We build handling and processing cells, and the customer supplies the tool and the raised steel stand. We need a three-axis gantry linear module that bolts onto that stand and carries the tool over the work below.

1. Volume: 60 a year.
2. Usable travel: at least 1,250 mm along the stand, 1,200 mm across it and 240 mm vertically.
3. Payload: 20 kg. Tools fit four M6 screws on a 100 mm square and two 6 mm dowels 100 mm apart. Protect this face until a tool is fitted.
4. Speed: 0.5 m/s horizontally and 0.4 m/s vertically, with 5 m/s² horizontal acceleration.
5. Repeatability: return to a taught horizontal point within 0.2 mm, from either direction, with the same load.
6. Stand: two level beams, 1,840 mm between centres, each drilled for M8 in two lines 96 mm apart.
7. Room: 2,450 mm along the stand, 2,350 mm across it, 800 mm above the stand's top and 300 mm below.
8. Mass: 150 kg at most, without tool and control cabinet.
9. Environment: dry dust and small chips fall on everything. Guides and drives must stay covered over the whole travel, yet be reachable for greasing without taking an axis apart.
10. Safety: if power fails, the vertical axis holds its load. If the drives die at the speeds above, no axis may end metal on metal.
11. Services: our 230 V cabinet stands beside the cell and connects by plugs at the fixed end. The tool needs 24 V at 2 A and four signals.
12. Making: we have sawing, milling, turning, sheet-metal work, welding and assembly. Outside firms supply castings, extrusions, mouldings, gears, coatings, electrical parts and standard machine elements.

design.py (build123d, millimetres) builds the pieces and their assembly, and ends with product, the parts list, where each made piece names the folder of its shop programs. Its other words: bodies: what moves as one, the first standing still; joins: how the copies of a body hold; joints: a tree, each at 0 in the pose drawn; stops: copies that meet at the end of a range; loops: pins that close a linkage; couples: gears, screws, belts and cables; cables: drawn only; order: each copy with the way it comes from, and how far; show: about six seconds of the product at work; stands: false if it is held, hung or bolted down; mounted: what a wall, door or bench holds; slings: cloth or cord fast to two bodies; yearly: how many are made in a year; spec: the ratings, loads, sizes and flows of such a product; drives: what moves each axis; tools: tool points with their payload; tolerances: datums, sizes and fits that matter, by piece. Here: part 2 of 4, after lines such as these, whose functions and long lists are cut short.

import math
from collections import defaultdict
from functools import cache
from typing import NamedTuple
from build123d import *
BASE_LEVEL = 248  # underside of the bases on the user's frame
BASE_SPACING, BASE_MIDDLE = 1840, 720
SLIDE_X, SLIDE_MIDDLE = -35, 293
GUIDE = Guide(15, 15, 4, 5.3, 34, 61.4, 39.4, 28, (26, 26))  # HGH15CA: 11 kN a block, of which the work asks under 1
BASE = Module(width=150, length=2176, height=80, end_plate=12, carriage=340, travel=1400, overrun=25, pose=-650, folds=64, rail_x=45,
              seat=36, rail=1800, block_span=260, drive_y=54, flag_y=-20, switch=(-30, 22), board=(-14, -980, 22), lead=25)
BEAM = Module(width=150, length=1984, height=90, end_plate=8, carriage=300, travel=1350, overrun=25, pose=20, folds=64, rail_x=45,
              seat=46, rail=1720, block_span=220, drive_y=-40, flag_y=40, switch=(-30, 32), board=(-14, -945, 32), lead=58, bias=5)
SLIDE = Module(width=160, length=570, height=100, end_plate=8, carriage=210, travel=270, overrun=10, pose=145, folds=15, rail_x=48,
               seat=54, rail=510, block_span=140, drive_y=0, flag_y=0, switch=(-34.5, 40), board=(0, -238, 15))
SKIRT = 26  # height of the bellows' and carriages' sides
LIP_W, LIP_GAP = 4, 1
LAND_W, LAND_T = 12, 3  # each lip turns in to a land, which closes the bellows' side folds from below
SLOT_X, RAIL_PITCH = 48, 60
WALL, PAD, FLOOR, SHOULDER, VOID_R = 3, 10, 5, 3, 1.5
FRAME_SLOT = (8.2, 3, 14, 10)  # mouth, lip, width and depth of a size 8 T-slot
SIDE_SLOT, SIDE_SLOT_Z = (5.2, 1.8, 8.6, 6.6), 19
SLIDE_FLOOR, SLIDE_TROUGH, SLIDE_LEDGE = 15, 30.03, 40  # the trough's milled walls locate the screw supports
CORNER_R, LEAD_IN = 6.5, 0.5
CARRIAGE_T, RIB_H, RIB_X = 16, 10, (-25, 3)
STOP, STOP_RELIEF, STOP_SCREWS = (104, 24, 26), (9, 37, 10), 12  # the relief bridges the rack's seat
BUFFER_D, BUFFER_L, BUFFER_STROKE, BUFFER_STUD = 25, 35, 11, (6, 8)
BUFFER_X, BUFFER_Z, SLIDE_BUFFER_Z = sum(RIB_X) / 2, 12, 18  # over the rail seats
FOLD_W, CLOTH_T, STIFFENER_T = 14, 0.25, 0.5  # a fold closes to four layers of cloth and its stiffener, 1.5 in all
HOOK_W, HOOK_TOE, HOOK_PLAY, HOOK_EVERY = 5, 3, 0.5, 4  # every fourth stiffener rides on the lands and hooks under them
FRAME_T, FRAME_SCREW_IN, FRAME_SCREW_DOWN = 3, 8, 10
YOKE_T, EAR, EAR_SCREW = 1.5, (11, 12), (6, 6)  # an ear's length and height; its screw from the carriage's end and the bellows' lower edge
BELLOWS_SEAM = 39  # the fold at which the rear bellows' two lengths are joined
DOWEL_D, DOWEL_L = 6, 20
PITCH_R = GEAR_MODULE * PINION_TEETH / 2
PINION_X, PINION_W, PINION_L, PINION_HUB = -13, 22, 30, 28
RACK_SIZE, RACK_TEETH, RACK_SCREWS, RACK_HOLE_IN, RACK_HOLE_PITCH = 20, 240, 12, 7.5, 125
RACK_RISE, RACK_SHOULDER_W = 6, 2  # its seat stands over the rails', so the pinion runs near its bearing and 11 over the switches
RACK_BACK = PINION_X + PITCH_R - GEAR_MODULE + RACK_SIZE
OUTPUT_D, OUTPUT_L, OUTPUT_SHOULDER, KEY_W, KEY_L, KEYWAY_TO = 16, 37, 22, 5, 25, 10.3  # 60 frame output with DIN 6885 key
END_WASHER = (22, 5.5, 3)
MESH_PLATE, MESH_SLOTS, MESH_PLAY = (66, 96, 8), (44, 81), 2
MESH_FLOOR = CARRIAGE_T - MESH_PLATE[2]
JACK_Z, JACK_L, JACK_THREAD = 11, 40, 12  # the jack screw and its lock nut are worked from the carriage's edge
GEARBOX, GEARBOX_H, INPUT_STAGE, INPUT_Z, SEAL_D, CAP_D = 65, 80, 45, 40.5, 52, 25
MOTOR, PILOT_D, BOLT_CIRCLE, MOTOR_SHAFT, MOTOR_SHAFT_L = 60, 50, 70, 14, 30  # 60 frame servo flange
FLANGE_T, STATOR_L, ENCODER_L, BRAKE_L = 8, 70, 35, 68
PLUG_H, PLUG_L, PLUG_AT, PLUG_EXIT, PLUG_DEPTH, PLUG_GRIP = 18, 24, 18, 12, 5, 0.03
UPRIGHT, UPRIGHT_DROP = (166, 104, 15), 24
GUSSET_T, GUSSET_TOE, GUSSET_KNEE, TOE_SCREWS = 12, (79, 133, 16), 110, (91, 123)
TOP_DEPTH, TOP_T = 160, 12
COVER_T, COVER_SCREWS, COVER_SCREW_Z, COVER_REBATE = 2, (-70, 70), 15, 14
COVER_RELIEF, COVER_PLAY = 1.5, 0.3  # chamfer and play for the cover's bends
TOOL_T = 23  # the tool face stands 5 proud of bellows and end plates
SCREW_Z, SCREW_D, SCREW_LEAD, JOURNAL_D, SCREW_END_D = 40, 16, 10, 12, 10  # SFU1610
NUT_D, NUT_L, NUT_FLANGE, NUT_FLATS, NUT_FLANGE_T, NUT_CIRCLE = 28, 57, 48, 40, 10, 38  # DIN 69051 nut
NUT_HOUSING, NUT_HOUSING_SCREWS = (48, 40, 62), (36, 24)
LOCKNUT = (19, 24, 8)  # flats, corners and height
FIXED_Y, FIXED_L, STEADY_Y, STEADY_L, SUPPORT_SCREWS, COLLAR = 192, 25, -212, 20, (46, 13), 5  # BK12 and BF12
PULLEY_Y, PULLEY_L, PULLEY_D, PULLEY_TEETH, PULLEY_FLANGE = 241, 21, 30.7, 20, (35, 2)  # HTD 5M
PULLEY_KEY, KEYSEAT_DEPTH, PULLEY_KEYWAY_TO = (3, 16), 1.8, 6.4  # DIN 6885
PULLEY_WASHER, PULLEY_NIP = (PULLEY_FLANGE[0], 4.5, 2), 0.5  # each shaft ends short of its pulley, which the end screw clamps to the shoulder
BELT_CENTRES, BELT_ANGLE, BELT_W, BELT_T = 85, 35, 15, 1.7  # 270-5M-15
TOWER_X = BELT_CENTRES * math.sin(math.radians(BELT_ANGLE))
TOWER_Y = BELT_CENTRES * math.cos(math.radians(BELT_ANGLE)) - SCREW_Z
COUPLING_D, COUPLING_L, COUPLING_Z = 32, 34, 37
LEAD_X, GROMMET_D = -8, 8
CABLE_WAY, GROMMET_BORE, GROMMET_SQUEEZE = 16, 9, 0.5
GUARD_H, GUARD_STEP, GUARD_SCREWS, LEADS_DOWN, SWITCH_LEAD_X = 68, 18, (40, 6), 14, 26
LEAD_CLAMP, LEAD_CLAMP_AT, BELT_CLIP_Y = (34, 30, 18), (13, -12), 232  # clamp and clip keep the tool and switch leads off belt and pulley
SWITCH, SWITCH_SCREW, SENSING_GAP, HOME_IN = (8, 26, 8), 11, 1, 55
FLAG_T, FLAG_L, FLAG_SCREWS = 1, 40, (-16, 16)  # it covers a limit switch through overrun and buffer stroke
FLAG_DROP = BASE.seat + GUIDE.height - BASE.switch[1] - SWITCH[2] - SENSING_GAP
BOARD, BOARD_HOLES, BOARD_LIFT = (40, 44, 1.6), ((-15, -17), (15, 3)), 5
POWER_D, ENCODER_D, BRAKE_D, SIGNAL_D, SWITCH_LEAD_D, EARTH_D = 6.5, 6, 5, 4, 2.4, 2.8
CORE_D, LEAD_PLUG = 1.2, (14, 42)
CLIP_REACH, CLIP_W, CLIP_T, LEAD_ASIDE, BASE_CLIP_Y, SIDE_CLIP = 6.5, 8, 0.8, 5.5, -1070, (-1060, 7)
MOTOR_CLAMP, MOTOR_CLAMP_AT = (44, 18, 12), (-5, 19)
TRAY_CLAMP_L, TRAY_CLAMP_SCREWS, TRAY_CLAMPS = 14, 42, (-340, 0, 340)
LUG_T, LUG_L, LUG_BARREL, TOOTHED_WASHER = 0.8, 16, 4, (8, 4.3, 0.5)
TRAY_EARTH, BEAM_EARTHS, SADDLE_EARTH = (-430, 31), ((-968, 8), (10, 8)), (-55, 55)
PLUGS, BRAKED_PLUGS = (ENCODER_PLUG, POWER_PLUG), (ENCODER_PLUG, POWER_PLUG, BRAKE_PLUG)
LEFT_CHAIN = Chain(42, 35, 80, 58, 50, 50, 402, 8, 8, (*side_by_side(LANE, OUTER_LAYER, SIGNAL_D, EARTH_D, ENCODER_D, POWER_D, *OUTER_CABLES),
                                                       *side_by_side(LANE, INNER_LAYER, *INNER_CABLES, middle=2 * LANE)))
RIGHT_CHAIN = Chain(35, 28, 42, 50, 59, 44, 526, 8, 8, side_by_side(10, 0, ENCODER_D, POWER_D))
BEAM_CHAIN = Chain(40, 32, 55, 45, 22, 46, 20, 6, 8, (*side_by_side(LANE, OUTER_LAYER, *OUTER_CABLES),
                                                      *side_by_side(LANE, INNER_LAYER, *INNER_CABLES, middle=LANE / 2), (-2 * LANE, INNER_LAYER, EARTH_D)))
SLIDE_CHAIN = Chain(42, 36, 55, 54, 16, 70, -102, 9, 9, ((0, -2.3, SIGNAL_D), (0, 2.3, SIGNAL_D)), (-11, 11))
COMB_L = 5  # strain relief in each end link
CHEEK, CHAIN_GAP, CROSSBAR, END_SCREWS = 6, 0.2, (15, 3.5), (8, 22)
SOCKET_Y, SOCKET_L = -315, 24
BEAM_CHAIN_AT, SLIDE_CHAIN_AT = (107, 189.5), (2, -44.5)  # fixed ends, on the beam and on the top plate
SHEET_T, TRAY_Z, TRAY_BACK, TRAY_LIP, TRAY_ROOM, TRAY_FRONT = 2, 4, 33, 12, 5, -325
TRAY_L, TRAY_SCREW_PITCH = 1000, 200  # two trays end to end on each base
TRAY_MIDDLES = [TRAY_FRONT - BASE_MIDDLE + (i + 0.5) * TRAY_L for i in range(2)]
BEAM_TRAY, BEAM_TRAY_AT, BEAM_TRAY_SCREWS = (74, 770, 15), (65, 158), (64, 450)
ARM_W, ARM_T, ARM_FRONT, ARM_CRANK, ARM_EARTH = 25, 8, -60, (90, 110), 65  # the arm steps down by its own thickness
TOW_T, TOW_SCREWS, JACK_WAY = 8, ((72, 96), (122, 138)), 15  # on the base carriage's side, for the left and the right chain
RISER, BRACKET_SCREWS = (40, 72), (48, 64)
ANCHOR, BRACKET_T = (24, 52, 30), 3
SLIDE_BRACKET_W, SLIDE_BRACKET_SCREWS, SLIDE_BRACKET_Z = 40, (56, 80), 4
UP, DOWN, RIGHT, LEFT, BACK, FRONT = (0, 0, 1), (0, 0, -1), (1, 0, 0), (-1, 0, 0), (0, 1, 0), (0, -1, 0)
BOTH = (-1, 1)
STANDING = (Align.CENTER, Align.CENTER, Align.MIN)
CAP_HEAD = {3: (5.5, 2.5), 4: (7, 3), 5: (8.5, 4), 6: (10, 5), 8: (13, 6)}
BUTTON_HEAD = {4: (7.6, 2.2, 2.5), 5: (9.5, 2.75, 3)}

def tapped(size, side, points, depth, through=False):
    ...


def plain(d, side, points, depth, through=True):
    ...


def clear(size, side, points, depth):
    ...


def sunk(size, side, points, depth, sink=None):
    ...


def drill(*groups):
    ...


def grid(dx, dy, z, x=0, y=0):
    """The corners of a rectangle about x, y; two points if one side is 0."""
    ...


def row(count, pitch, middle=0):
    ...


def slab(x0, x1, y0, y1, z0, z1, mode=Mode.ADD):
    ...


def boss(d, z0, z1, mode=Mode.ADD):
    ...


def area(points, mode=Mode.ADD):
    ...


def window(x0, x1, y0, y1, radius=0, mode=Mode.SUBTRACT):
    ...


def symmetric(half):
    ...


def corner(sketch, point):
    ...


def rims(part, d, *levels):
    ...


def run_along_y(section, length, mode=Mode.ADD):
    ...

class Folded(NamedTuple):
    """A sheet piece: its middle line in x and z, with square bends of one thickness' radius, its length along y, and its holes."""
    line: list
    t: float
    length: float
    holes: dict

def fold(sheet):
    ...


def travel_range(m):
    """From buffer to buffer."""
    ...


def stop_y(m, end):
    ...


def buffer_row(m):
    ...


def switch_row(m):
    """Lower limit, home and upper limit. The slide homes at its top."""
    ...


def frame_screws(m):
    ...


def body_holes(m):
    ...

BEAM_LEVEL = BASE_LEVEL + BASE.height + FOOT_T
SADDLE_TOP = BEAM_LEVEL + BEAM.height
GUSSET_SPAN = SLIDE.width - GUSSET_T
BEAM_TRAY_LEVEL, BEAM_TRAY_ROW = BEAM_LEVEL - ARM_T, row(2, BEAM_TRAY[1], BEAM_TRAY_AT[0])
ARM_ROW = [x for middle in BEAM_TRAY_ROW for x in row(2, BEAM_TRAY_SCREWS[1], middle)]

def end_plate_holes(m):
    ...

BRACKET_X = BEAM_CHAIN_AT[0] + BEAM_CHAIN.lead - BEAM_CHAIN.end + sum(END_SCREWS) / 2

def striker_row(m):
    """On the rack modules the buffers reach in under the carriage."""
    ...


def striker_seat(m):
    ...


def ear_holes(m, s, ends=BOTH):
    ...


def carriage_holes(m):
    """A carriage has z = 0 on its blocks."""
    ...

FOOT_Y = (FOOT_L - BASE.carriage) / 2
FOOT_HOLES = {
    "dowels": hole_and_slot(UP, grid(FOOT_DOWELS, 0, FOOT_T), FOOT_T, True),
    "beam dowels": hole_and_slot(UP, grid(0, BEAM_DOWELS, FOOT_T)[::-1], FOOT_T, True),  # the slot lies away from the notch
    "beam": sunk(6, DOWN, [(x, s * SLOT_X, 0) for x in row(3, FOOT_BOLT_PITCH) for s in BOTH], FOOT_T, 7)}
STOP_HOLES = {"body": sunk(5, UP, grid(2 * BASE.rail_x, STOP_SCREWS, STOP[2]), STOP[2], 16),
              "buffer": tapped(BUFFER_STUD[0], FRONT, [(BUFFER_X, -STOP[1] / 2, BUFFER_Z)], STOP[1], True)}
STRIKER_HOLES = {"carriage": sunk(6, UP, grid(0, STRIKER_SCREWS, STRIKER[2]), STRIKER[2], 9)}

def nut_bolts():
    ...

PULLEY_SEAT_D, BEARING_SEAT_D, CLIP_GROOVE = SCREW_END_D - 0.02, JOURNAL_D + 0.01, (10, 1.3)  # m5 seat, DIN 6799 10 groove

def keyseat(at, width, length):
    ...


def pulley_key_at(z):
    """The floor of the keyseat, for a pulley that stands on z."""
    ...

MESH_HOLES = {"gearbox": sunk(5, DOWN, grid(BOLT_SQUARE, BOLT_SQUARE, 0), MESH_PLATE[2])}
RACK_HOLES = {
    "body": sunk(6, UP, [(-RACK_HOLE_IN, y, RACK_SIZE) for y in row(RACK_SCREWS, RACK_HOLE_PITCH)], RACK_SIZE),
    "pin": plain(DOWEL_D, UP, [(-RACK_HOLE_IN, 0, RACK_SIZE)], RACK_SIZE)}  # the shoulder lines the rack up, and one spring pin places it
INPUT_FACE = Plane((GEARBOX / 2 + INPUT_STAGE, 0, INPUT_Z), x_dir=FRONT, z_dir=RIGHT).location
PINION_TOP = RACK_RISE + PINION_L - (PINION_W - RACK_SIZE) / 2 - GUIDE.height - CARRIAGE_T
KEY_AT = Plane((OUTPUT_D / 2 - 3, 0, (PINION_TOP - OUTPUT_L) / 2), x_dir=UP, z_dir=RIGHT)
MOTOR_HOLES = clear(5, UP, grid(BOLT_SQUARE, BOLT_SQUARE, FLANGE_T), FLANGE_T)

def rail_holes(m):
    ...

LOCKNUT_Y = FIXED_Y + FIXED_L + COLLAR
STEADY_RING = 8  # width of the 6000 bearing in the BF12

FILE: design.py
SCREW_END_THREAD = tapped(4, UP, [(0, 0, PULLEY_Y + PULLEY_L - PULLEY_NIP)], 9)


def make_ball_screw():
    with BuildPart() as p:
        boss(SCREW_D, STEADY_Y + STEADY_RING, FIXED_Y - COLLAR)  # without its ball track
        boss(JOURNAL_D, 0, PULLEY_Y)
        boss(PULLEY_SEAT_D, STEADY_Y - 4, PULLEY_Y + PULLEY_L - PULLEY_NIP)
        with BuildSketch(Plane.XZ):
            window(4, SCREW_D, STEADY_Y - 1.05, STEADY_Y, mode=Mode.ADD)
        revolve(mode=Mode.SUBTRACT)
        keyseat(pulley_key_at(PULLEY_Y), *PULLEY_KEY)
        drill(SCREW_END_THREAD)
    return p.part


NUT_HOLES = clear(5, UP, [(x, y, NUT_FLANGE_T) for x, y in nut_bolts()], NUT_FLANGE_T)


def make_ball_nut():
    with BuildPart() as p:
        with BuildSketch():
            Circle(NUT_FLANGE / 2)
            Rectangle(NUT_FLANGE + 2, NUT_FLATS, mode=Mode.INTERSECT)
        extrude(amount=NUT_FLANGE_T)
        boss(NUT_D - 0.04, 0, NUT_FLANGE_T - NUT_L)
        Hole(SCREW_D / 2 + 0.03)
        drill(NUT_HOLES)
    return p.part


def support_holes(length, rows):
    return clear(6, FRONT, [(x, -6, z + length / 2) for x, z, _ in grid(SUPPORT_SCREWS[0], rows, 0)], 31)


def make_support(length, rows, bore):
    """The screw runs along z; the foot lies on +y."""
    with BuildPart() as p:
        with BuildSketch():
            area(symmetric([(30, SCREW_Z - SLIDE_FLOOR), (30, -6), (17, -6), (17, -18)]))
            Circle(bore / 2, mode=Mode.SUBTRACT)
        extrude(amount=length)
        if rows:
            boss(26, 4, length - 4, Mode.SUBTRACT)
        drill(support_holes(length, rows))
    return p.part


def make_fixed_rings():
    with BuildPart() as p:
        boss(19.94, -COLLAR, FIXED_L + COLLAR)
        boss(25.9, 4.03, FIXED_L - 4.03)
        Hole(JOURNAL_D / 2)
    return p.part


def make_pulley(flanged):
    with BuildPart() as p:
        with BuildSketch():
            Circle(PULLEY_D / 2)
            with PolarLocations(PULLEY_D / 2 - 0.6, PULLEY_TEETH):
                Circle(1.6, mode=Mode.SUBTRACT)
        extrude(amount=PULLEY_L)
        for z in (0, PULLEY_L - PULLEY_FLANGE[1]) if flanged else ():
            boss(PULLEY_FLANGE[0], z, z + PULLEY_FLANGE[1])
        Hole(SCREW_END_D / 2)
        slab(0, PULLEY_KEYWAY_TO, -PULLEY_KEY[0] / 2, PULLEY_KEY[0] / 2, 0, PULLEY_L, Mode.SUBTRACT)
    return p.part


def make_belt():
    with BuildPart() as p:
        with BuildSketch():  # its back only
            with Locations((BELT_CENTRES / 2, 0)):
                SlotCenterToCenter(BELT_CENTRES, PULLEY_D + 2 * BELT_T)
                SlotCenterToCenter(BELT_CENTRES, PULLEY_D + 0.04, mode=Mode.SUBTRACT)
        extrude(amount=BELT_W)
    return p.part


def make_coupling():
    with BuildPart() as p:
        boss(COUPLING_D - 4, 0, COUPLING_L)
        for z0, z1, bore in ((0, 12, JOURNAL_D), (COUPLING_L, COUPLING_L - 12, MOTOR_SHAFT)):
            boss(COUPLING_D, z0, z1)
            boss(bore, z0, COUPLING_L / 2 - 1, Mode.SUBTRACT)
            slab(-COUPLING_D, 0, -0.5, 0.5, z0, z1, Mode.SUBTRACT)
        slab(0, 9.3, -KEY_W / 2, KEY_W / 2, COUPLING_L / 2, COUPLING_L, Mode.SUBTRACT)
    return p.part


# ---------------------------------------------------------------- bellows and drag chains

def bellows_length(m, end):
    return m.length / 2 - m.carriage / 2 - end * m.pose


def bellows_section(m, z, inset, thick):
    half, top = m.width / 2 - inset, SKIRT - inset
    points = [(half - thick, top - thick), (half - thick, 0), (half, 0), (half, top)]
    return Face(Wire.make_polygon([(x, y, z) for x, y in symmetric(points)]))


def stiffener_section(m, z, inset):
    """Each leg stands on a land, and reaches round its edge and under it."""
    side, edge = m.width / 2 - inset, m.width / 2 - LAND_W - HOOK_PLAY
    on, under = 0.1 - LIP_GAP, -LIP_GAP - LAND_T - HOOK_PLAY
    points = [(edge - HOOK_W, SKIRT - FOLD_W), (edge - HOOK_W, under - HOOK_TOE), (edge + HOOK_TOE, under - HOOK_TOE), (edge + HOOK_TOE, under),
              (edge, under), (edge, on), (side, on), (side, SKIRT - inset)]
    return Face(Wire.make_polygon([(x, y, z) for x, y in symmetric(points)]))


def make_bellows(m, end):
    """It runs along z from its yoke on the carriage to its frame on the end plate, and stands on y = 0. The folds flatten as they open."""
    step = (bellows_length(m, end) - YOKE_T - FRAME_T) / (2 * m.folds)
    thick = CLOTH_T * FOLD_W / step
    valley = min(math.sqrt(FOLD_W ** 2 - step ** 2) - thick, LAND_W)
    with BuildPart() as p:
        loft([bellows_section(m, YOKE_T + i * step, valley * (i % 2), thick) for i in range(2 * m.folds + 1)], ruled=True, clean=False)
        in_cloth = (thick + valley * STIFFENER_T / 2 / step) / 2
        hooked = range(HOOK_EVERY // 2, m.folds, HOOK_EVERY)  # the plain stiffeners between them are left undrawn
        extrude([stiffener_section(m, YOKE_T + 2 * fold * step - STIFFENER_T / 2, in_cloth) for fold in hooked], STIFFENER_T, dir=UP, clean=False)
        if m is BASE and end > 0:
            extrude(bellows_section(m, YOKE_T + 2 * BELLOWS_SEAM * step - FRAME_T / 2, 0, FOLD_W), FRAME_T, dir=UP, clean=False)
    return p.part


def frame_holes(m):
    return tapped(4, UP, [(x, z - m.height + SKIRT, FRAME_T) for x, z in frame_screws(m)], FRAME_T, True)


def make_bellows_frame(m):
    """Two screws draw it to the end plate from outside."""
    with BuildPart() as p:
        extrude(bellows_section(m, 0, 0, FOLD_W), FRAME_T, dir=UP)
        drill(frame_holes(m))
    return p.part


def make_bellows_yoke(m):
    """Its ears lie on the carriage's sides. With their two screws out, the bellows slides back from grease nipples, rack and ball screw."""
    half, (back, high) = m.width / 2, EAR_SCREW
    with BuildPart() as p:
        extrude(bellows_section(m, 0, 0, FOLD_W), YOKE_T, dir=UP)
        for s in BOTH:
            slab(s * half, s * (half + YOKE_T), high - EAR[1] / 2, high + EAR[1] / 2, -EAR[0], YOKE_T)
            drill(clear(4, (s, 0, 0), [(s * (half + YOKE_T), high, -back)], YOKE_T))
    return p.part


def pin_d(c):
    return round(0.38 * c.height)


def cheeks(c, pivot, reach, outer):
    """A pair of half-thickness side plates, round about the pivot at x = pivot and square at x = reach."""
    thick = (CHEEK - CHAIN_GAP) / 2
    with BuildSketch() as plate:
        window(pivot, reach, -c.height / 2, c.height / 2, mode=Mode.ADD)
        with Locations((pivot, 0)):
            Circle(c.height / 2)
            Circle(pin_d(c) / 2 + (0 if outer else CHAIN_GAP / 2), mode=Mode.SUBTRACT)
    for s in BOTH:
        extrude(Plane.XZ.offset(s * (c.width / 2 - (0 if outer else CHEEK - thick))) * plate.sketch, thick, dir=(0, s, 0))


def side_walls(c, x0, x1, thick=CHEEK):
    for s in BOTH:
        slab(x0, x1, s * c.width / 2, s * (c.width / 2 - thick), -c.height / 2, c.height / 2)


def make_chain_link(c):
    """It runs along x from pivot to pivot, and bends toward +z."""
    swing, inside = c.height / 2 + CHAIN_GAP, c.width / 2 - CHEEK
    with BuildPart() as p:
        side_walls(c, swing, c.pitch - swing)
        for s in BOTH:
            slab((c.pitch - CROSSBAR[0]) / 2, (c.pitch + CROSSBAR[0]) / 2, -inside, inside, s * c.height / 2, s * (c.height / 2 - CROSSBAR[1]))
        cheeks(c, 0, c.pitch - swing, False)
        cheeks(c, c.pitch, swing, True)
    return p.part


def end_link_holes(c, way):
    holes = {"floor": tapped(4, DOWN, grid(0, c.width - 24, -c.height / 2, way * (c.end - sum(END_SCREWS) / 2)), c.floor, True)}
    for s, side in zip(BOTH, (FRONT, BACK)):
        holes[s] = tapped(4, side, [(way * (c.end - at), s * c.width / 2, z) for at in END_SCREWS for z in c.screw_rows], c.wall, True)
    return holes


def make_end_link(c, way):
    """The fixed (-1) or towed (+1) end, about its pivot."""
    swing = way * (c.height / 2 + CHAIN_GAP)
    with BuildPart() as p:
        slab(swing, way * c.end, -c.width / 2, c.width / 2, -c.height / 2, c.floor - c.height / 2)
        side_walls(c, swing, way * c.end, c.wall)
        with BuildSketch(Plane.YZ.offset(swing)):  # the strain relief that grips the cables is split along them
            Rectangle(c.width, c.height)
            for across, high, d in c.lanes:
                with Locations((across, high)):
                    Circle(d / 2, mode=Mode.SUBTRACT)
        extrude(amount=way * COMB_L)
        cheeks(c, 0, swing, way < 0)
        drill(*end_link_holes(c, way).values())
    return p.part


def make_chain_pin(c):
    with BuildPart() as p:
        boss(pin_d(c), -CHEEK, 0.4)
    return p.part


# ---------------------------------------------------------------- trays, brackets and cover

HALF_T, HALF_BRACKET = SHEET_T / 2, BRACKET_T / 2


def fixed_pivot_y(c):
    return SOCKET_Y + SOCKET_L + c.end + 1


def base_tray(c):
    """x = 0 is the base's side."""
    out, socket = HALF_T - TOW_T - c.width - TRAY_ROOM, SOCKET_Y - TRAY_FRONT - TRAY_L / 2
    holes = {"base": clear(5, LEFT, [(-SHEET_T, y, SIDE_SLOT_Z - TRAY_Z) for y in row(TRAY_L // TRAY_SCREW_PITCH, TRAY_SCREW_PITCH)], SHEET_T),
             "earth": clear(4, LEFT, [(-SHEET_T, TRAY_EARTH[0], TRAY_EARTH[1] - TRAY_Z)], SHEET_T)}
    for name, y in (("socket", socket + SOCKET_L / 2), ("chain", socket + SOCKET_L + 1 + sum(END_SCREWS) / 2)):
        holes[name] = clear(4, DOWN, grid(c.width - 24, 0, 0, -TOW_T - c.width / 2, y), SHEET_T)
    return Folded([(-HALF_T, TRAY_BACK), (-HALF_T, HALF_T), (out, HALF_T), (out, TRAY_LIP)], SHEET_T, TRAY_L, holes)


WIDE_TRAY, NARROW_TRAY = base_tray(LEFT_CHAIN), base_tray(RIGHT_CHAIN)
BEAM_TRAY_SHEET = Folded([(HALF_T, BEAM_TRAY[2]), (HALF_T, HALF_T), (BEAM_TRAY[0] - HALF_T, HALF_T), (BEAM_TRAY[0] - HALF_T, BEAM_TRAY[2])], SHEET_T, BEAM_TRAY[1],
                         {"arms": clear(4, UP, grid(0, BEAM_TRAY_SCREWS[1], SHEET_T, BEAM_TRAY_SCREWS[0]), SHEET_T),
                          "clamps": clear(4, DOWN, [at for y in TRAY_CLAMPS for at in grid(TRAY_CLAMP_SCREWS, 0, 0, BEAM_CHAIN_AT[1] - BEAM_TRAY_AT[1], y)], SHEET_T),
                          "chain": clear(4, DOWN, grid(BEAM_CHAIN.width - 24, 0, 0, BEAM_CHAIN_AT[1] - BEAM_TRAY_AT[1],
                                                       BEAM_TRAY_AT[0] + BEAM_TRAY[1] / 2 - BRACKET_X + BEAM_CHAIN.lead), SHEET_T)})
BRACKET_RISE = BEAM_TRAY_LEVEL + SHEET_T + BEAM_CHAIN.height + 2 * BEAM_CHAIN.radius - SADDLE_TOP
ANCHOR_SHEET = Folded([(-ANCHOR[0], HALF_BRACKET), (-HALF_BRACKET, HALF_BRACKET), (-HALF_BRACKET, ANCHOR[2])], BRACKET_T, ANCHOR[1],
                      {"top plate": clear(4, UP, grid(0, 28, BRACKET_T, 8 - ANCHOR[0]), BRACKET_T),
                       "chain": clear(4, LEFT, [(-BRACKET_T, y, 1 + sum(END_SCREWS) / 2) for y in row(2, SLIDE_CHAIN.width - 24)], BRACKET_T)})
GUARD_DEPTH = TOP_DEPTH - SLIDE.height
GUARD = Folded([(HALF_T, 0), (HALF_T, GUARD_STEP), (GUARD_DEPTH - HALF_T, GUARD_STEP), (GUARD_DEPTH - HALF_T, GUARD_H)], SHEET_T, GUSSET_SPAN - GUSSET_T - 2,
               {"slide": clear(4, RIGHT, [(SHEET_T, y, GUARD_SCREWS[1]) for y in row(2, GUARD_SCREWS[0])], SHEET_T),
                "leads": plain(CABLE_WAY, RIGHT, [(GUARD_DEPTH, -x, GUARD_H + 1 - LEADS_DOWN) for x in (SLIDE_CHAIN_AT[0], SWITCH_LEAD_X)], SHEET_T)})
COVER = Folded(symmetric([((SLIDE.width - COVER_T) / 2, z) for z in (TOOL_T - COVER_REBATE + COVER_PLAY, TOOL_T + COVER_T / 2)]), COVER_T, SLIDE.carriage,
               {s: clear(4, side, [(s * SLIDE.width / 2, y, COVER_SCREW_Z) for y in COVER_SCREWS], COVER_T) for s, side in zip(BOTH, (LEFT, RIGHT))})
FLAG = Folded([(FLAG_SCREWS[0] - 6, -FLAG_T / 2), (-4, -FLAG_T / 2), (-4, FLAG_T / 2 - FLAG_DROP), (3.5, FLAG_T / 2 - FLAG_DROP)], FLAG_T, FLAG_L,
              {"carriage": clear(3, DOWN, grid(0, FLAG_SCREWS[1], -FLAG_T, FLAG_SCREWS[0]), FLAG_T)})

# The slide's towing bracket, about the middle of its two screws in the carriage.
SLIDE_BRACKET_Y = sum(SLIDE_BRACKET_SCREWS) / 2
TOWED_X = SLIDE_CHAIN_AT[0] + 2 * SLIDE_CHAIN.radius - SLIDE.width / 2
TOWED_Y = SLIDE.length / 2 + TOP_T + 1 + SLIDE_CHAIN.lead - SLIDE.pose - SLIDE_BRACKET_Y
TOWED_Z = SLIDE_CHAIN.width / 2 - SLIDE_CHAIN_AT[1] - SLIDE.seat - GUIDE.height
SLIDE_BRACKET = Folded(
    [(HALF_BRACKET, TOOL_T - COVER_REBATE), (HALF_BRACKET, TOWED_Z + HALF_BRACKET), (TOWED_X + SLIDE_CHAIN.height / 2, TOWED_Z + HALF_BRACKET)], BRACKET_T, SLIDE_BRACKET_W,
    {"carriage": clear(4, RIGHT, [(BRACKET_T, y - SLIDE_BRACKET_Y, SLIDE_BRACKET_Z) for y in SLIDE_BRACKET_SCREWS], BRACKET_T),
     "chain": clear(4, UP, [(TOWED_X + x, TOWED_Y + at, TOWED_Z + BRACKET_T) for x in SLIDE_CHAIN.screw_rows for at in END_SCREWS], BRACKET_T)})


def make_wide_tray():
    return fold(WIDE_TRAY)


def make_narrow_tray():
    return fold(NARROW_TRAY)


def make_beam_tray():
    return fold(BEAM_TRAY_SHEET)


RISER_HOLES = {"saddle": clear(5, UP, [(x, 0, BRACKET_RISE) for x in BRACKET_SCREWS], BRACKET_RISE)}
TOWING_BAR_HOLES = {"saddle": clear(5, UP, [(x, 0, ARM_T) for x in BRACKET_SCREWS], ARM_T),
                    "chain": clear(4, UP, grid(BEAM_CHAIN.width - 24, 0, ARM_T, BEAM_CHAIN_AT[1]), ARM_T)}


def make_towing_riser():
    with BuildPart() as p:
        slab(*RISER, -ARM_W / 2, ARM_W / 2, 0, BRACKET_RISE)
        drill(*RISER_HOLES.values())
    return p.part


def make_beam_towing_bar():
    with BuildPart() as p:
        slab(RISER[0], BEAM_CHAIN_AT[1] + BEAM_CHAIN.width / 2, -ARM_W / 2, ARM_W / 2, 0, ARM_T)
        drill(*TOWING_BAR_HOLES.values())
    return p.part


def make_slide_towing_bracket():
    return fold(SLIDE_BRACKET)


def make_chain_anchor():
    return fold(ANCHOR_SHEET)


def make_belt_guard():
    return fold(GUARD)


def make_front_cover():
    return fold(COVER)


def make_switch_flag():
    return fold(FLAG)


ARM_HOLES = {"beam": sunk(6, DOWN, grid(0, 2 * SLOT_X, 0), ARM_T, 1), "earth": clear(4, DOWN, [(0, ARM_EARTH, 0)], ARM_T),
             "tray": tapped(4, UP, [(0, BEAM_TRAY_AT[1] + BEAM_TRAY_SCREWS[0], 0)], ARM_T, True)}


def make_tray_arm():
    """z = 0 is the tray's seat."""
    with BuildPart() as p:
        slab(-ARM_W / 2, ARM_W / 2, ARM_FRONT, ARM_CRANK[1], 0, ARM_T)
        slab(-ARM_W / 2, ARM_W / 2, ARM_CRANK[0], BEAM_TRAY_AT[1] + BEAM_TRAY[0], -ARM_T, 0)
        drill(*ARM_HOLES.values())
    return p.part


def towed_mouth(c):
    """Where a base chain ends, along and above its carriage."""
    return (fixed_pivot_y(c) + c.lead - c.end - BASE_MIDDLE - BASE.pose, TRAY_Z + SHEET_T + c.height / 2 + 2 * c.radius - BASE.seat - GUIDE.height)


def towing_holes(c):
    """A towing plate has x along the carriage, y up and z = 0 on the chain."""
    mouth, level = towed_mouth(c)
    holes = {"carriage": clear(5, DOWN, [(x, CARRIAGE_T / 2, 0) for x in TOW_SCREWS[c is RIGHT_CHAIN]], TOW_T),
             "chain": clear(4, UP, [(mouth + at, level, TOW_T) for at in END_SCREWS], TOW_T)}
    if c is LEFT_CHAIN:
        holes["jack nut"] = plain(JACK_WAY, UP, [(BASE.drive_y, JACK_Z, TOW_T)], TOW_T)  # takes a socket wrench
    return holes


def towing_outline(c):
    mouth, level = towed_mouth(c)
    first, last = TOW_SCREWS[c is RIGHT_CHAIN]
    back, low, knee = mouth + sum(END_SCREWS), 2 - RIB_H, CARRIAGE_T
    with BuildSketch() as outline:
        window(min(first - 8, mouth), max(last + 8, back), low, knee, mode=Mode.ADD)
        window(mouth, back, low, level + 10, mode=Mode.ADD)
        window(BASE.carriage / 2 - EAR[0] - 5, BASE.carriage, -knee, EAR[1] + 1 - RIB_H, CORNER_R)  # clear of the bellows' ear and its screw
        fillet(corner(outline, (mouth if c is RIGHT_CHAIN else back, knee)), CORNER_R)
        fillet(outline.vertices().group_by(Axis.Y)[0] + outline.vertices().group_by(Axis.Y)[-1], 3)
    return outline.sketch


def towing_plate(c):
    with BuildPart() as p:
        extrude(towing_outline(c), TOW_T)
        drill(*towing_holes(c).values())
    return p.part


def make_left_towing_plate():
    return towing_plate(LEFT_CHAIN)


def make_right_towing_plate():
    return towing_plate(RIGHT_CHAIN)


# ---------------------------------------------------------------- electrics and small parts

def make_junction_board():
    with BuildPart() as p:
        Box(*BOARD, align=STANDING)
        with Locations(*BOARD_HOLES):
            Hole(3.2 / 2)
    return p.part


def make_proximity_switch():
    """About the middle of its sensing face; the lead leaves toward -y."""
    width, length, height = SWITCH
    with BuildPart() as p:
        slab(-width / 2, width / 2, 5 - length, 5, 0, height)
        slab(-width, width, -SWITCH_SCREW - 3.5, -SWITCH_SCREW + 3.5, height / 2, height, Mode.SUBTRACT)
        with Locations((0, -SWITCH_SCREW)):
            Hole(3.2 / 2)
    return p.part


def socket_holes(c):
    return tapped(4, DOWN, grid(c.width - 24, 0, 0), 9.5)


def make_base_socket(c):
    height = c.height - 2
    with BuildPart() as p:
        Box(c.width, SOCKET_L, height, align=STANDING)
        with BuildSketch(Plane.XZ.offset(SOCKET_L / 2)):  # keyed mouth for the cabinet's plug
            area(symmetric([(c.width / 2 - 7, 5), (c.width / 2 - 4, height - 4)]))
        extrude(amount=-8, mode=Mode.SUBTRACT)
        drill(socket_holes(c))
    return p.part


def make_grommet(d, bore, length, second_lip=False):
    with BuildPart() as p:
        boss(d + GROMMET_SQUEEZE, 0, length)
        boss(d + 2, -1, 0)
        if second_lip:
            boss(d + 2, length, length + 1.5)
        Hole(bore / 2)
    return p.part


def make_clip(d):
    with BuildPart() as p:
        with BuildSketch() as section:
            window(-3.2, CLIP_REACH, 0, CLIP_T, mode=Mode.ADD)
            with Locations((CLIP_REACH, d / 2 + CLIP_T)):
                Circle(d / 2 + CLIP_T)
                Circle(d / 2, mode=Mode.SUBTRACT)
        run_along_y(section.sketch, CLIP_W)
        Hole(3.2 / 2)
    return p.part


MOTOR_CLAMP_HOLE = sunk(4, BACK, [(MOTOR_CLAMP_AT[0], MOTOR_CLAMP[1], 0)], MOTOR_CLAMP[1], 8)
TRAY_CLAMP_HOLES = tapped(4, DOWN, grid(TRAY_CLAMP_SCREWS, 0, 0), 9.5)
LEAD_CLAMP_HOLE = tapped(4, UP, [(0, 0, 0)], LEAD_CLAMP[2], True)


def make_motor_clamp():
    with BuildPart() as p:  # its two halves are drawn as one
        Box(*MOTOR_CLAMP, align=(Align.CENTER, Align.MIN, Align.CENTER))
        for plug in BRAKED_PLUGS:
            with Locations((plug.x, PLUG_EXIT)):
                Hole(plug.cable / 2)
        drill(MOTOR_CLAMP_HOLE)
    return p.part


def make_tray_clamp():
    c = BEAM_CHAIN
    with BuildPart() as p:  # its three layers are drawn as one
        Box(c.width, TRAY_CLAMP_L, c.height / 2 + 10, align=STANDING)
        drill(TRAY_CLAMP_HOLES, *[plain(d, BACK, [(across, TRAY_CLAMP_L / 2, c.height / 2 + high)], TRAY_CLAMP_L) for across, high, d in c.lanes[:-1]])
    return p.part

def make_lead_clamp():
    """z = 0 is the top plate's underside."""
    leads = [SLIDE_CHAIN_AT[0] + high for _, high, _ in SLIDE_CHAIN.lanes] + [SWITCH_LEAD_X]
    with BuildPart() as p:  # its two halves and its nut are drawn as one
        Box(*LEAD_CLAMP, align=(Align.CENTER, Align.CENTER, Align.MAX))
        drill(LEAD_CLAMP_HOLE, plain(SIGNAL_D, BACK, [(x - LEAD_CLAMP_AT[0], LEAD_CLAMP[1] / 2, -LEADS_DOWN) for x in leads], LEAD_CLAMP[1]))
    return p.part


def make_lead_plug():
    """An M12 plug, IEC 61076-2-101, moulded on its lead, which enters at z = 0."""
    d, length = LEAD_PLUG
    with BuildPart() as p:
        with BuildSketch(Plane.XZ):
            area([(0, 0), (SIGNAL_D / 2 + 1, 0), (d / 2 - 1, 12), (d / 2 - 1, 24), (d / 2, 24), (d / 2, 34), (6, 34), (6, length), (0, length)])
        revolve()
        boss(9, length - 7, length, Mode.SUBTRACT)
        slab(3.5, 5, -0.7, 0.7, length - 7, length)  # key
    return p.part


def make_earth_lug():
    with BuildPart() as p:
        boss(8, 0, LUG_T)
        slab(0, LUG_L / 2 + 1, -LUG_BARREL / 2, LUG_BARREL / 2, 0, LUG_T)
        with Locations(Plane((0, 0, LUG_BARREL / 2), z_dir=RIGHT)):
            boss(LUG_BARREL - 0.2, LUG_L / 2, LUG_L)
        Hole(4.3 / 2)
    return p.part


def make_buffer():
    with BuildPart() as p:
        boss(BUFFER_D, 0, BUFFER_L)
        fillet(rims(p, BUFFER_D, BUFFER_L), 1.5)
        boss(BUFFER_STUD[0], 0, -BUFFER_STUD[1])
    return p.part


def slot_nut_size(slot):
    return slot[2] - 1, 18, slot[3] - slot[1] - 0.8


def make_slot_nut(slot, thread):
    with BuildPart() as p:
        Box(*slot_nut_size(slot), align=STANDING)
        Hole(thread / 2)
    return p.part


def hex_socket(key, top, depth):
    with BuildSketch(Plane.XY.offset(top)) as socket:
        RegularPolygon(key / 2, 6, major_radius=False)
    extrude(socket.sketch, depth, dir=DOWN, mode=Mode.SUBTRACT)


def make_cap_screw(d, length):
    head, key = CAP_HEAD[d]
    with BuildPart() as p:
        boss(head, 0, d)
        boss(d, 0, -length)
        hex_socket(key, d, 0.55 * d)
    return p.part


def make_button_screw(d, length):
    head, high, key = BUTTON_HEAD[d]
    with BuildPart() as p:
        with BuildSketch(Plane.XZ):
            with BuildLine():
                Polyline((0.4 * d, high), (0, high), (0, -length), (d / 2, -length), (d / 2, 0), (head / 2, 0), (head / 2, 0.15 * high))
                RadiusArc((0.4 * d, high), (head / 2, 0.15 * high), d)
            make_face()
        revolve()
        hex_socket(key, high, 0.6 * high)
    return p.part


def make_set_screw(d, length):
    with BuildPart() as p:
        boss(d, 0, -length)
        chamfer(rims(p, d, -length), 0.45)
        hex_socket(d / 2, 0, 2.3)
    return p.part


def make_dowel():
    with BuildPart() as p:
        boss(DOWEL_D, 0, DOWEL_L)
        chamfer(rims(p, DOWEL_D, 0, DOWEL_L), 0.6)
    return p.part


def make_spring_pin():
    with BuildPart() as p:
        boss(DOWEL_D, 0, -RACK_SIZE - PAD)
        chamfer(rims(p, DOWEL_D, 0, -RACK_SIZE - PAD), 0.6)
        Hole(DOWEL_D / 2 - 1.2)
        slab(0, DOWEL_D, -0.3, 0.3, 0, -RACK_SIZE - PAD, Mode.SUBTRACT)
    return p.part


def make_nut(d, flats, height):
    with BuildPart() as p:
        with BuildSketch():
            RegularPolygon(flats / 2, 6, major_radius=False)
        extrude(amount=height)
        Hole(d / 2)
    return p.part


LOCKNUT_SET = tapped(4, FRONT, [(0, -LOCKNUT[1] / 2, LOCKNUT[2] / 2)], 7, True)


def make_locknut():
    flats, corners, height = LOCKNUT
    with BuildPart() as p:
        with BuildSketch():
            Rectangle(flats, flats, 45)
            Circle(corners / 2, mode=Mode.INTERSECT)
        extrude(amount=height)
        Hole(JOURNAL_D / 2)
        drill(LOCKNUT_SET)
    return p.part


def make_e_clip(groove, outside, thick):
    with BuildPart() as p:
        boss(outside, 0, thick)
        Hole(groove / 2)
        slab(0, outside, -0.4 * groove, 0.4 * groove, 0, thick, Mode.SUBTRACT)
    return p.part


# ---------------------------------------------------------------- places, bodies and order of assembly

places, bodies = defaultdict(list), {"frame": []}
joins, joints, stops, couples, loops, slings = [], [], [], [], [], []


def point(frame, *at):
    return [round(v, 4) for v in (frame * Pos(*at)).position]


def heading(frame, way):
    return [round(v, 6) for v in (frame * Pos(*way)).position - frame.position]


def facing(at, side, x_dir=None):
    return Plane(at, x_dir=x_dir, z_dir=side).location


def put(piece, body, *spots):
    """Places copies of a piece on a body, and gives their names."""
    names = [f"{piece}-{len(places[piece]) + i + 1}" for i in range(len(spots))]
    places[piece] += spots
    bodies.setdefault(body, []).extend(names)
    return names


class Bench:
    """The steps that put a group together. Ways are given in the frame of what is being built."""

    def __init__(self, name=None):
        self.name, self.steps = name, []

    def bring(self, names, frame, way, travel):
        self.steps.append({"put": names, "from": heading(frame, way), "travel": travel})
        return names

    def fit(self, piece, body, frame, spots=(Pos(),), way=UP, travel=120):
        return self.bring(put(piece, body, *[frame * s for s in spots]), frame, way, travel)

    def screw(self, piece, body, frame, holes, lift=0, travel=50):
        spots = [facing(at, holes.side) * Pos(0, 0, lift - holes.sink) for at in holes.points]
        return self.fit(piece, body, frame, spots, holes.side, travel)

    def dowel(self, into, body, frame, holes):
        joins.extend([name, into, "press"] for name in self.screw("Dowel", body, frame, holes, 0.5 - holes.depth))  # m6 in H7, a light drive fit

    def clips(self, piece, body, frame, holes, turn=0):
        self.fit(piece, body, frame, [Pos(*at) * Rot(0, 0, turn) for at in holes.points])
        self.screw("Cap screw M3x6", body, frame, holes, CLIP_T)

    def earth(self, body, frame, holes, *ways, screw="Button screw M4x8"):
        """A lug on each hole, with its barrel pointing the way given."""
        self.fit("Earth lug", body, frame, [facing(at, holes.side, way) for at, way in zip(holes.points, ways)], holes.side, 30)
        self.screw(screw, body, frame, holes, LUG_T, 30)

    def bond(self, screw, body, frame, holes):
        """A toothed washer bites through the anodising, and its screw goes into a bare thread."""
        self.screw("Toothed washer M4", body, frame, holes, travel=30)
        self.screw(screw, body, frame, holes, TOOTHED_WASHER[2], 30)

    def lay(self, names, how):
        self.steps.append({"put": names, "in_place": how})

    def take(self, group, frame, way=UP, travel=150):
        self.steps.append({"group": group.name, "steps": group.steps})
        self.bring([f"@{group.name}"], frame, way, travel)


def spindle(name, on, frame):
    joints.append({"name": name, "type": "hinge", "on": on, "moves": name, "at": point(frame, 0, 0, 0), "axis": heading(frame, UP)})


def carriage_frame(m, frame):
    return frame * Pos(0, m.pose, m.seat + GUIDE.height)


def end_frame(m, frame, end):
    return frame * facing((0, end * m.length / 2, 0), (0, end, 0), (-end, 0, 0))


def slot_nuts(bench, piece, body, m, frame, spots):
    bench.bring(put(piece, body, *spots), frame, FRONT, m.length)


def fit_track(bench, m, name, frame, fixed):
    """Body, rails, rack, switches and junction board. Gives the rack."""
    body, = bench.fit(f"{name} body", fixed, frame)
    for s in BOTH:
        rail = frame * Pos(s * m.rail_x, m.bias, m.seat)
        bench.fit(f"{name} rail", fixed, rail)
        bench.screw("Cap screw M4x20", fixed, rail, rail_holes(m))
    rack, holes = None, body_holes(m)
    if m is not SLIDE:
        seat = frame * Pos(RACK_BACK, m.bias + m.drive_y, m.seat + RACK_RISE)
        rack, = bench.fit("Rack", fixed, seat)
        pin, = bench.screw("Spring pin", fixed, seat, RACK_HOLES["pin"])
        joins.append([pin, body, "press"])
        bench.screw("Cap screw M6x25", fixed, seat, RACK_HOLES["body"])
    if m is BEAM:
        bench.earth(fixed, frame, holes["earth"], FRONT, BACK)
    bench.clips("Lead clip", fixed, frame, holes["lead clips"])
    if m is not BEAM:
        bench.clips("Cable clip", fixed, frame, holes["cable clips"], 180 if m is SLIDE else 0)
    bench.fit("Proximity switch", fixed, frame, [Pos(m.switch[0], y, m.switch[1]) for y in switch_row(m)])
    bench.screw("Cap screw M3x8", fixed, frame, holes["switches"], SWITCH[2] / 2)
    bench.screw("Board spacer", fixed, frame, holes["board"], travel=80)
    bench.fit("Junction board", fixed, frame * Pos(*m.board) * Pos(0, 0, BOARD_LIFT))
    bench.screw("Cap screw M3x12", fixed, frame, holes["board"], BOARD_LIFT + BOARD[2], 80)
    return rack


def fit_carriage(bench, m, piece, frame, moving):
    """Blocks, and the carriage with its flag and strikers, pushed against the master blocks. Gives the strikers by end and x."""
    at = carriage_frame(m, frame)
    for end in BOTH:
        spots = [Pos(s * m.rail_x, m.pose + end * m.block_span / 2, m.seat) * Rot(0, 0, 90 - 90 * end) for s in BOTH]  # nipples outward
        bench.fit("Ball block 15", moving, frame, spots, (0, end, 0), m.length / 2 - end * m.pose)
    group = Bench(f"{piece.lower()} {len(places[piece]) + 1}")
    group.fit(piece, moving, at)
    flag = at * Pos(m.switch[0], m.flag_y, 0)
    group.fit("Switch flag", moving, flag, way=DOWN)
    group.screw("Cap screw M3x8", moving, flag, FLAG.holes["carriage"])
    strikers = {}
    for end, y in zip(BOTH, striker_row(m)):
        for x in buffer_row(m):
            seat = at * Pos(x, y, striker_seat(m)) * Rot(180, 0, 0)
            strikers[end, x], = group.fit("Striker", moving, seat)
            group.screw("Cap screw M6x25", moving, seat, STRIKER_HOLES["carriage"])
    bench.take(group, at)
    bench.screw("Cap screw M4x16", moving, at, carriage_holes(m)["blocks"])
    return strikers


def fit_buffer(bench, m, frame, fixed, joint, strikers, end):
    y, z = (end * m.length / 2, SLIDE_BUFFER_Z) if m is SLIDE else (stop_y(m, end) - end * STOP[1] / 2, BUFFER_Z)
    for x in buffer_row(m):
        buffer, = bench.fit("Buffer", fixed, frame * facing((x, y, m.seat + z), (0, -end, 0)), travel=20)
        stops.append({"joint": joint, "at": travel_range(m)[end > 0], "between": [strikers[end, x], buffer]})


def fit_bellows(bench, m, piece, frame, fixed, moving, end):
    """It slides onto the lands from the body's open end."""
    at, kind = frame * facing((0, m.pose + end * m.carriage / 2, m.height - SKIRT), (0, end, 0), (-end, 0, 0)), "Slide bellows" if m is SLIDE else "Bellows"
    length = bellows_length(m, end)
    unit = put(piece, moving, at) + put(f"{kind} yoke", moving, at) + put(f"{kind} frame", fixed, at * Pos(0, 0, length - FRAME_T))
    bench.bring(unit, at, UP, length + 2 * EAR[0])
    for s in BOTH:
        bench.screw("Button screw M4x8", moving, carriage_frame(m, frame), ear_holes(m, s, [end]), YOKE_T, 20)
    joins.extend([unit[0], steel, "glue"] for steel in unit[1:])  # the end folds come bonded to yoke and frame
    slings.append([unit[0], fixed, moving])  # cloth that is never taut within the travel


def fit_end_plate(bench, m, piece, frame, fixed, end, strikers):
    at = end_frame(m, frame, end)
    group = Bench(f"{piece.lower()} {len(places[piece]) + 1}")
    plate, = group.fit(piece, fixed, at)
    if m is SLIDE:
        fit_buffer(group, m, frame, fixed, "Z", strikers, end)
    elif end < 0:
        grommet, = group.fit("Grommet", fixed, at * Pos(LEAD_X, m.lead, 0), way=DOWN, travel=20)
        joins.append([grommet, plate, "press"])
    bench.take(group, at)
    bench.screw("Cap screw M5x16" if m is BASE else "Cap screw M5x12", fixed, at, end_plate_holes(m)["body"])
    bench.screw("Cap screw M4x10" if m is BASE else "Cap screw M4x6", fixed, at, end_plate_holes(m)["bellows"])


def close_rack_module(bench, m, name, bellows, frame, fixed, moving, joint, strikers):
    """At each end: stop block with its buffer, bellows and end plate."""
    for end, piece in zip(BOTH, bellows):
        stop = frame * Pos(0, stop_y(m, end), m.seat)
        group = Bench(f"stop {len(places['Stop block']) + 1}")
        group.fit("Stop block", fixed, stop)
        fit_buffer(group, m, frame, fixed, joint, strikers, end)
        bench.take(group, stop)
        bench.screw("Cap screw M5x20", fixed, stop, STOP_HOLES["body"])
        fit_bellows(bench, m, piece, frame, fixed, moving, end)
        fit_end_plate(bench, m, f"{name} end plate", frame, fixed, end, strikers)


def fit_motor(bench, kind, cap, plugs, frame, body, rotor_body, plug_turn=0):
    """Gives stator and rotor, and where each plug's cable leaves it."""
    parts = put(f"{kind} stator", body, frame) + put(f"{kind} rotor", rotor_body, frame) + put(cap, body, frame * Pos(0, 0, STATOR_L))
    group = Bench(f"{rotor_body} motor")
    group.bring(parts, frame, UP, 50)
    exits = {}
    for plug in plugs:
        at = frame * Pos(plug.x, MOTOR / 2, STATOR_L + PLUG_AT) * Rot(0, plug_turn, 0)
        joins.append([*group.fit(plug.piece, body, at, way=BACK, travel=20), parts[2], "press"])  # pushed on and latched
        exits[plug] = at * Pos(0, PLUG_EXIT, PLUG_L / 2)
    bench.take(group, frame)
    bench.screw("Cap screw M5x16", body, frame, MOTOR_HOLES, travel=160)
    return parts[:2], exits


def fit_rack_drive(bench, name, m, frame, body, joint, rack, turn):
    """Gearbox, mesh plate, pinion and motor go in as one; turn is the way that the motor points."""
    plate = carriage_frame(m, frame) * Pos(PINION_X, m.drive_y, MESH_FLOOR)
    box = plate * Pos(0, 0, MESH_PLATE[2]) * Rot(0, 0, turn)
    shaft = plate * Pos(0, 0, MESH_PLATE[2]) * Rot(0, 0, -math.degrees((m.pose - m.bias) / PITCH_R))
    slow, fast = f"{name} pinion", f"{name} rotor"
    group = Bench(f"{name} drive")
    unit = (put("Gearbox housing", body, box) + put("Gearbox output", slow, shaft) + put("Gearbox input", fast, box * INPUT_FACE)
            + put("Gearbox seal", body, box * Pos(0, 0, GEARBOX_H - 8)) + put("Gearbox cap", body, box * Pos(0, 0, GEARBOX_H - 8)))
    group.bring(unit, box, UP, 50)
    group.fit("Mesh plate", body, plate, way=DOWN)
    group.screw("Cap screw M5x12", body, plate, MESH_HOLES["gearbox"], travel=70)
    group.fit("Key", slow, shaft * KEY_AT.location)
    under = shaft * Pos(0, 0, PINION_TOP - PINION_L)
    pinion, = group.fit("Pinion", slow, under, way=DOWN)
    group.fit("End washer", slow, under * Rot(180, 0, 0))
    group.fit("Button screw M5x12", slow, under * Rot(180, 0, 0) * Pos(0, 0, END_WASHER[2]))
    motor, plugs = fit_motor(group, "Motor", "Motor encoder", PLUGS, box * INPUT_FACE, body, fast)
    bench.take(group, plate)
    if m is BEAM:  # it comes from behind, under the Z motor's cables, and drops into mesh
        bench.steps[-1] = {"put": [f"@{group.name}"], "path": [[0, 0, 70], [0, 250, 0]]}
    jack = carriage_frame(m, frame) * Pos(0, m.drive_y, JACK_Z)
    bench.fit(f"Set screw M5x{JACK_L}", body, jack * facing((PINION_X - MESH_PLATE[0] / 2 - JACK_L, 0, 0), LEFT), travel=50)
    bench.fit("Nut M5", body, jack * facing((-m.width / 2, 0, 0), LEFT, BACK), travel=30)
    slots = clear(5, UP, grid(*MESH_SLOTS, MESH_PLATE[2]), MESH_PLATE[2])
    bench.screw("Washer M5", body, plate, slots, travel=100)
    bench.screw("Cap screw M5x16", body, plate, slots, 1, 120)
    spindle(slow, body, shaft)
    spindle(fast, body, box * INPUT_FACE)
    couples.append({"follows": slow, "drive": joint, "ratio": -math.degrees(1 / PITCH_R), "between": [pinion, rack]})
    couples.append({"follows": fast, "drive": slow, "ratio": 10, "between": [unit[2], unit[1]], "unit": True})
    return motor, plugs


def chain_pivots(c, travel=0):
    """The pivots on the chain's path of two runs and a half circle, with the towed end moved by travel."""
    def on_path(s, bend):
        a = min(max((s - bend) / c.radius, 0), math.pi)
        return min(s, bend) + c.radius * math.sin(a) - max(s - bend - math.pi * c.radius, 0), c.radius * (1 - math.cos(a))

    bend = (c.links * c.pitch - math.pi * c.radius + c.lead + travel) / 2
    for _ in range(5):
        s, pivots = 0, [(0, 0)]
        for _ in range(c.links):
            while abs(short := c.pitch - math.dist(pivots[-1], on_path(s, bend))) > 1e-7:
                s += short
            pivots.append(on_path(s, bend))
        bend += (c.lead + travel - pivots[-1][0]) / 2
    return pivots


def link_angles(c, travel=0):
    pivots = chain_pivots(c, travel)
    return [math.degrees(math.atan2(abs(b[1] - a[1]), b[0] - a[0])) for a, b in zip(pivots, pivots[1:])]


@cache
def hinge_angles(c, travel=0):
    angles = link_angles(c, travel)
    return [b - a for a, b in zip([0, *angles], angles)]


class LaidChain:
    """A drag chain between two bodies. Links that never leave the fixed run belong to the fixed body; the others are hinged one to the next."""

    def __init__(self, name, c, m, frame, fixed, moving):
        self.c, self.frame, self.fixed, self.moving = c, frame, fixed, moving
        pivots = chain_pivots(c)
        self.first = next(i for i, a in enumerate(hinge_angles(c, travel_range(m)[0])) if a > 0.01)
        self.links = [frame * Pos(u, 0, v) * Rot(0, -a, 0) for (u, v), a in zip(pivots, link_angles(c))]
        self.towed = frame * Pos(pivots[-1][0], 0, pivots[-1][1]) * Rot(0, 180, 0)
        self.bodies = [fixed if i < self.first else f"{name.lower()} link {i + 1}" for i in range(c.links)]
        self.copies = put(f"{name} chain fixed end", fixed, frame)
        for body, at in zip(self.bodies, self.links):
            self.copies += put(f"{name} chain link", body, at)
        self.copies += put(f"{name} chain towed end", moving, self.towed)
        self.pins = []
        most = 2 * math.degrees(math.atan2(c.pitch - CROSSBAR[0], c.height))  # the crossbars meet here; the links' own stops at the chain's radius are left undrawn
        for i, (before, at) in enumerate(zip([fixed, *self.bodies], [*self.links, self.towed])):
            self.pins += put(f"{name} chain pin", before, *[at * facing((0, s * c.width / 2, 0), (0, s, 0)) for s in BOTH])
            pin = {"at": point(at, 0, 0, 0), "axis": heading(at, FRONT)}
            if i == c.links:
                loops.append({"between": [before, moving], **pin})
            elif i >= self.first:
                bent = hinge_angles(c)[i]
                joints.append({"name": self.bodies[i], "type": "hinge", "on": before, "moves": self.bodies[i], **pin, "range": [-bent - (i > self.first), most - bent], "limp": True})

    def lay(self, bench):
        for names in (self.copies[::2], self.copies[1::2], self.pins):
            bench.lay(names, "opened")  # the chain comes snapped together and is laid in whole

    def rolled(self, travel):
        now, drawn = hinge_angles(self.c, travel), hinge_angles(self.c)
        free = sorted(range(self.c.links), key=now.__getitem__)[-3:]
        return {self.bodies[i]: round(now[i] - drawn[i], 4) for i in range(self.first, self.c.links) if i not in free}

    def lane(self, i):
        """A cable's way from the fixed pivot to the towed one."""
        across, high, _ = self.c.lanes[i]
        spots = [(self.fixed, self.frame), *[(b, at * Pos(self.c.pitch / 2, 0, 0)) for b, at in zip(self.bodies, self.links)][max(self.first - 1, 0):], (self.moving, self.towed)]
        return [[body, point(at, 0, across, high), heading(at, RIGHT)] for body, at in spots]


WORLD = Pos()
BASES = [Pos(s * BASE_SPACING / 2, BASE_MIDDLE, BASE_LEVEL) for s in BOTH]
BEAM_AT = Pos(0, 0, BEAM_LEVEL) * Rot(0, 0, -90)
UPRIGHT_AT = Pos(SLIDE_X, -BEAM.width / 2, SADDLE_TOP) * Rot(90, 0, 0)
SLIDE_AT = UPRIGHT_AT * Pos(0, SLIDE_MIDDLE - SADDLE_TOP, UPRIGHT[2])
TOOL_AT = carriage_frame(SLIDE, SLIDE_AT)
SCREW_AT = SLIDE_AT * Pos(0, 0, SCREW_Z) * Rot(-90, 0, 0)
TOP_AT = SLIDE_AT * Pos(0, SLIDE.length / 2, 0) * Rot(-90, 0, 0)
TOWER_AT = TOP_AT * Pos(TOWER_X, TOWER_Y, TOP_T)

for name, on, moves, m, frame in (("X", "frame", "beam", BASE, BASES[0]), ("Y", "beam", "saddle", BEAM, BEAM_AT), ("Z", "saddle", "tool", SLIDE, SLIDE_AT)):
    joints.append({"name": name, "type": "slide", "on": on, "moves": moves, "at": point(frame, -m.rail_x, m.pose, m.seat + GUIDE.rail_h / 2),
                   "axis": heading(frame, BACK), "range": travel_range(m)})
    bodies[moves] = []


def build_base(bench, frame, piece, sheet):
    """Gives its rack."""
    rack = fit_track(bench, BASE, "Base", frame, "frame")
    front, rear = (frame * Pos(-BASE.width / 2, middle, TRAY_Z) for middle in TRAY_MIDDLES)
    for at in (rear, front):
        for _, y, z in reversed(sheet.holes["base"].points):
            slot_nuts(bench, "Slot nut M5", "frame", BASE, frame, [at * facing((SIDE_SLOT[1], y, z), RIGHT, UP)])
        bench.fit(piece, "frame", at, way=LEFT)
        bench.screw("Button screw M5x8", "frame", at, sheet.holes["base"], travel=20)
    bench.earth("frame", front, sheet.holes["earth"], FRONT, screw="Button screw M4x10")
    bench.bond("Button screw M4x10", "frame", rear, sheet.holes["earth"])
    strikers = fit_carriage(bench, BASE, "Base carriage", frame, "beam")
    close_rack_module(bench, BASE, "Base", ("Front base bellows", "Rear base bellows"), frame, "frame", "beam", "X", strikers)
    return rack


def build_beam(bench):
    """Gives its rack."""
    rack = fit_track(bench, BEAM, "Beam", BEAM_AT, "beam")
    bench.dowel("Beam body-1", "beam", BEAM_AT, body_holes(BEAM)["feet"])
    feet = [("Beam foot", carriage_frame(BASE, base) * Pos(0, FOOT_Y, CARRIAGE_T), FOOT_HOLES["beam"], "Cap screw M6x12") for base in BASES]
    arms = [("Tray arm", Pos(x, 0, BEAM_TRAY_LEVEL), ARM_HOLES["beam"], "Cap screw M6x16") for x in ARM_ROW]
    for piece, at, holes, screw in (feet[1], *reversed(arms), feet[0]):
        for x, y, _ in reversed(holes.points):
            slot_nuts(bench, "Slot nut M6", "beam", BEAM, BEAM_AT, [at * Pos(x, y, holes.depth + FRAME_SLOT[1]) * Rot(0, 0, 90)])
        bench.fit(piece, "beam", at, way=DOWN)
        bench.screw(screw, "beam", at, holes)
    for _, at, *_ in arms:
        bench.bond("Cap screw M4x16", "beam", at, ARM_HOLES["earth"])
    trays = [Pos(x, BEAM_TRAY_AT[1], BEAM_TRAY_LEVEL) * Rot(0, 0, 90) for x in BEAM_TRAY_ROW]
    for at in trays:
        bench.fit("Beam tray", "beam", at)
        bench.bond("Button screw M4x10", "beam", at, BEAM_TRAY_SHEET.holes["arms"])
    bench.fit("Tray cable clamp", "beam", trays[0], [Pos(BEAM_CHAIN_AT[1] - BEAM_TRAY_AT[1], y, SHEET_T) for y in TRAY_CLAMPS])
    bench.screw("Button screw M4x10", "beam", trays[0], BEAM_TRAY_SHEET.holes["clamps"])
    strikers = fit_carriage(bench, BEAM, "Saddle", BEAM_AT, "saddle")
    bench.earth("saddle", carriage_frame(BEAM, BEAM_AT), carriage_holes(BEAM)["earth"], LEFT)
    close_rack_module(bench, BEAM, "Beam", ("Left beam bellows", "Right beam bellows"), BEAM_AT, "beam", "saddle", "Y", strikers)
    return rack


def fit_pulley(bench, piece, body, at, way):
    bench.fit("Pulley key", body, at * pulley_key_at(0).location, travel=20)
    return bench.fit(piece, body, at, way=way, travel=PULLEY_L + 1)[0]


def retain_pulley(bench, body, face):
    bench.fit("Pulley washer", body, face, travel=20)
    bench.fit("Button screw M4x10", body, face * Pos(0, 0, PULLEY_WASHER[2]), travel=20)


def build_slide(bench):
    """Gives the screw's pulley and the carriage's strikers."""
    fit_track(bench, SLIDE, "Slide", SLIDE_AT, "saddle")
    group = Bench("ball screw")
    housing = SCREW_AT * Pos(0, 0, SLIDE.pose + NUT_HOUSING[1] / 2) * Rot(180, 0, 0)
    flange = housing * Pos(0, 0, NUT_HOUSING[1])
    pair = group.bring(put("Ball screw", "Z screw", SCREW_AT) + put("Ball nut", "tool", flange), SCREW_AT, UP, 50)
    group.fit("Nut housing", "tool", housing, way=DOWN, travel=160)
    group.screw("Cap screw M5x20", "tool", flange, NUT_HOLES)
    fixed, steady = SCREW_AT * Pos(0, 0, FIXED_Y), SCREW_AT * Pos(0, 0, STEADY_Y)
    group.bring(put("Fixed support", "saddle", fixed) + put("Fixed support rings", "Z screw", fixed), SCREW_AT, UP, 100)
    group.fit("Locknut", "Z screw", SCREW_AT * Pos(0, 0, LOCKNUT_Y))
    group.screw("Set screw M4x6", "Z screw", SCREW_AT * Pos(0, 0, LOCKNUT_Y), LOCKNUT_SET, travel=20)
    group.bring(put("Steady support", "saddle", steady) + put("Steady support ring", "Z screw", SCREW_AT * Pos(0, 0, STEADY_Y)), SCREW_AT, DOWN, 50)
    group.fit("E-clip 8", "Z screw", SCREW_AT * Pos(0, 0, STEADY_Y - 1), way=LEFT, travel=40)
    pulley = fit_pulley(group, "Flanged pulley", "Z screw", SCREW_AT * Pos(0, 0, PULLEY_Y), UP)
    retain_pulley(group, "Z screw", SCREW_AT * Pos(0, 0, PULLEY_Y + PULLEY_L))
    bench.take(group, SLIDE_AT)
    bench.screw("Cap screw M6x40", "saddle", fixed, support_holes(FIXED_L, SUPPORT_SCREWS[1]), travel=80)
    bench.screw("Cap screw M6x40", "saddle", steady, support_holes(STEADY_L, 0), travel=80)
    strikers = fit_carriage(bench, SLIDE, "Tool carriage", SLIDE_AT, "tool")
    bench.screw("Cap screw M5x30", "tool", TOOL_AT, carriage_holes(SLIDE)["nut housing"])  # last, so that the housing finds the screw's line
    spindle("Z screw", "saddle", fixed)
    couples.append({"follows": "Z screw", "drive": "Z", "ratio": -360 / SCREW_LEAD, "between": pair, "unit": True})
    for end, piece in zip(BOTH, ("Lower slide bellows", "Upper slide bellows")):
        fit_bellows(bench, SLIDE, piece, SLIDE_AT, "saddle", "tool", end)
    fit_end_plate(bench, SLIDE, "Bottom plate", SLIDE_AT, "saddle", -1, strikers)
    return pulley, strikers
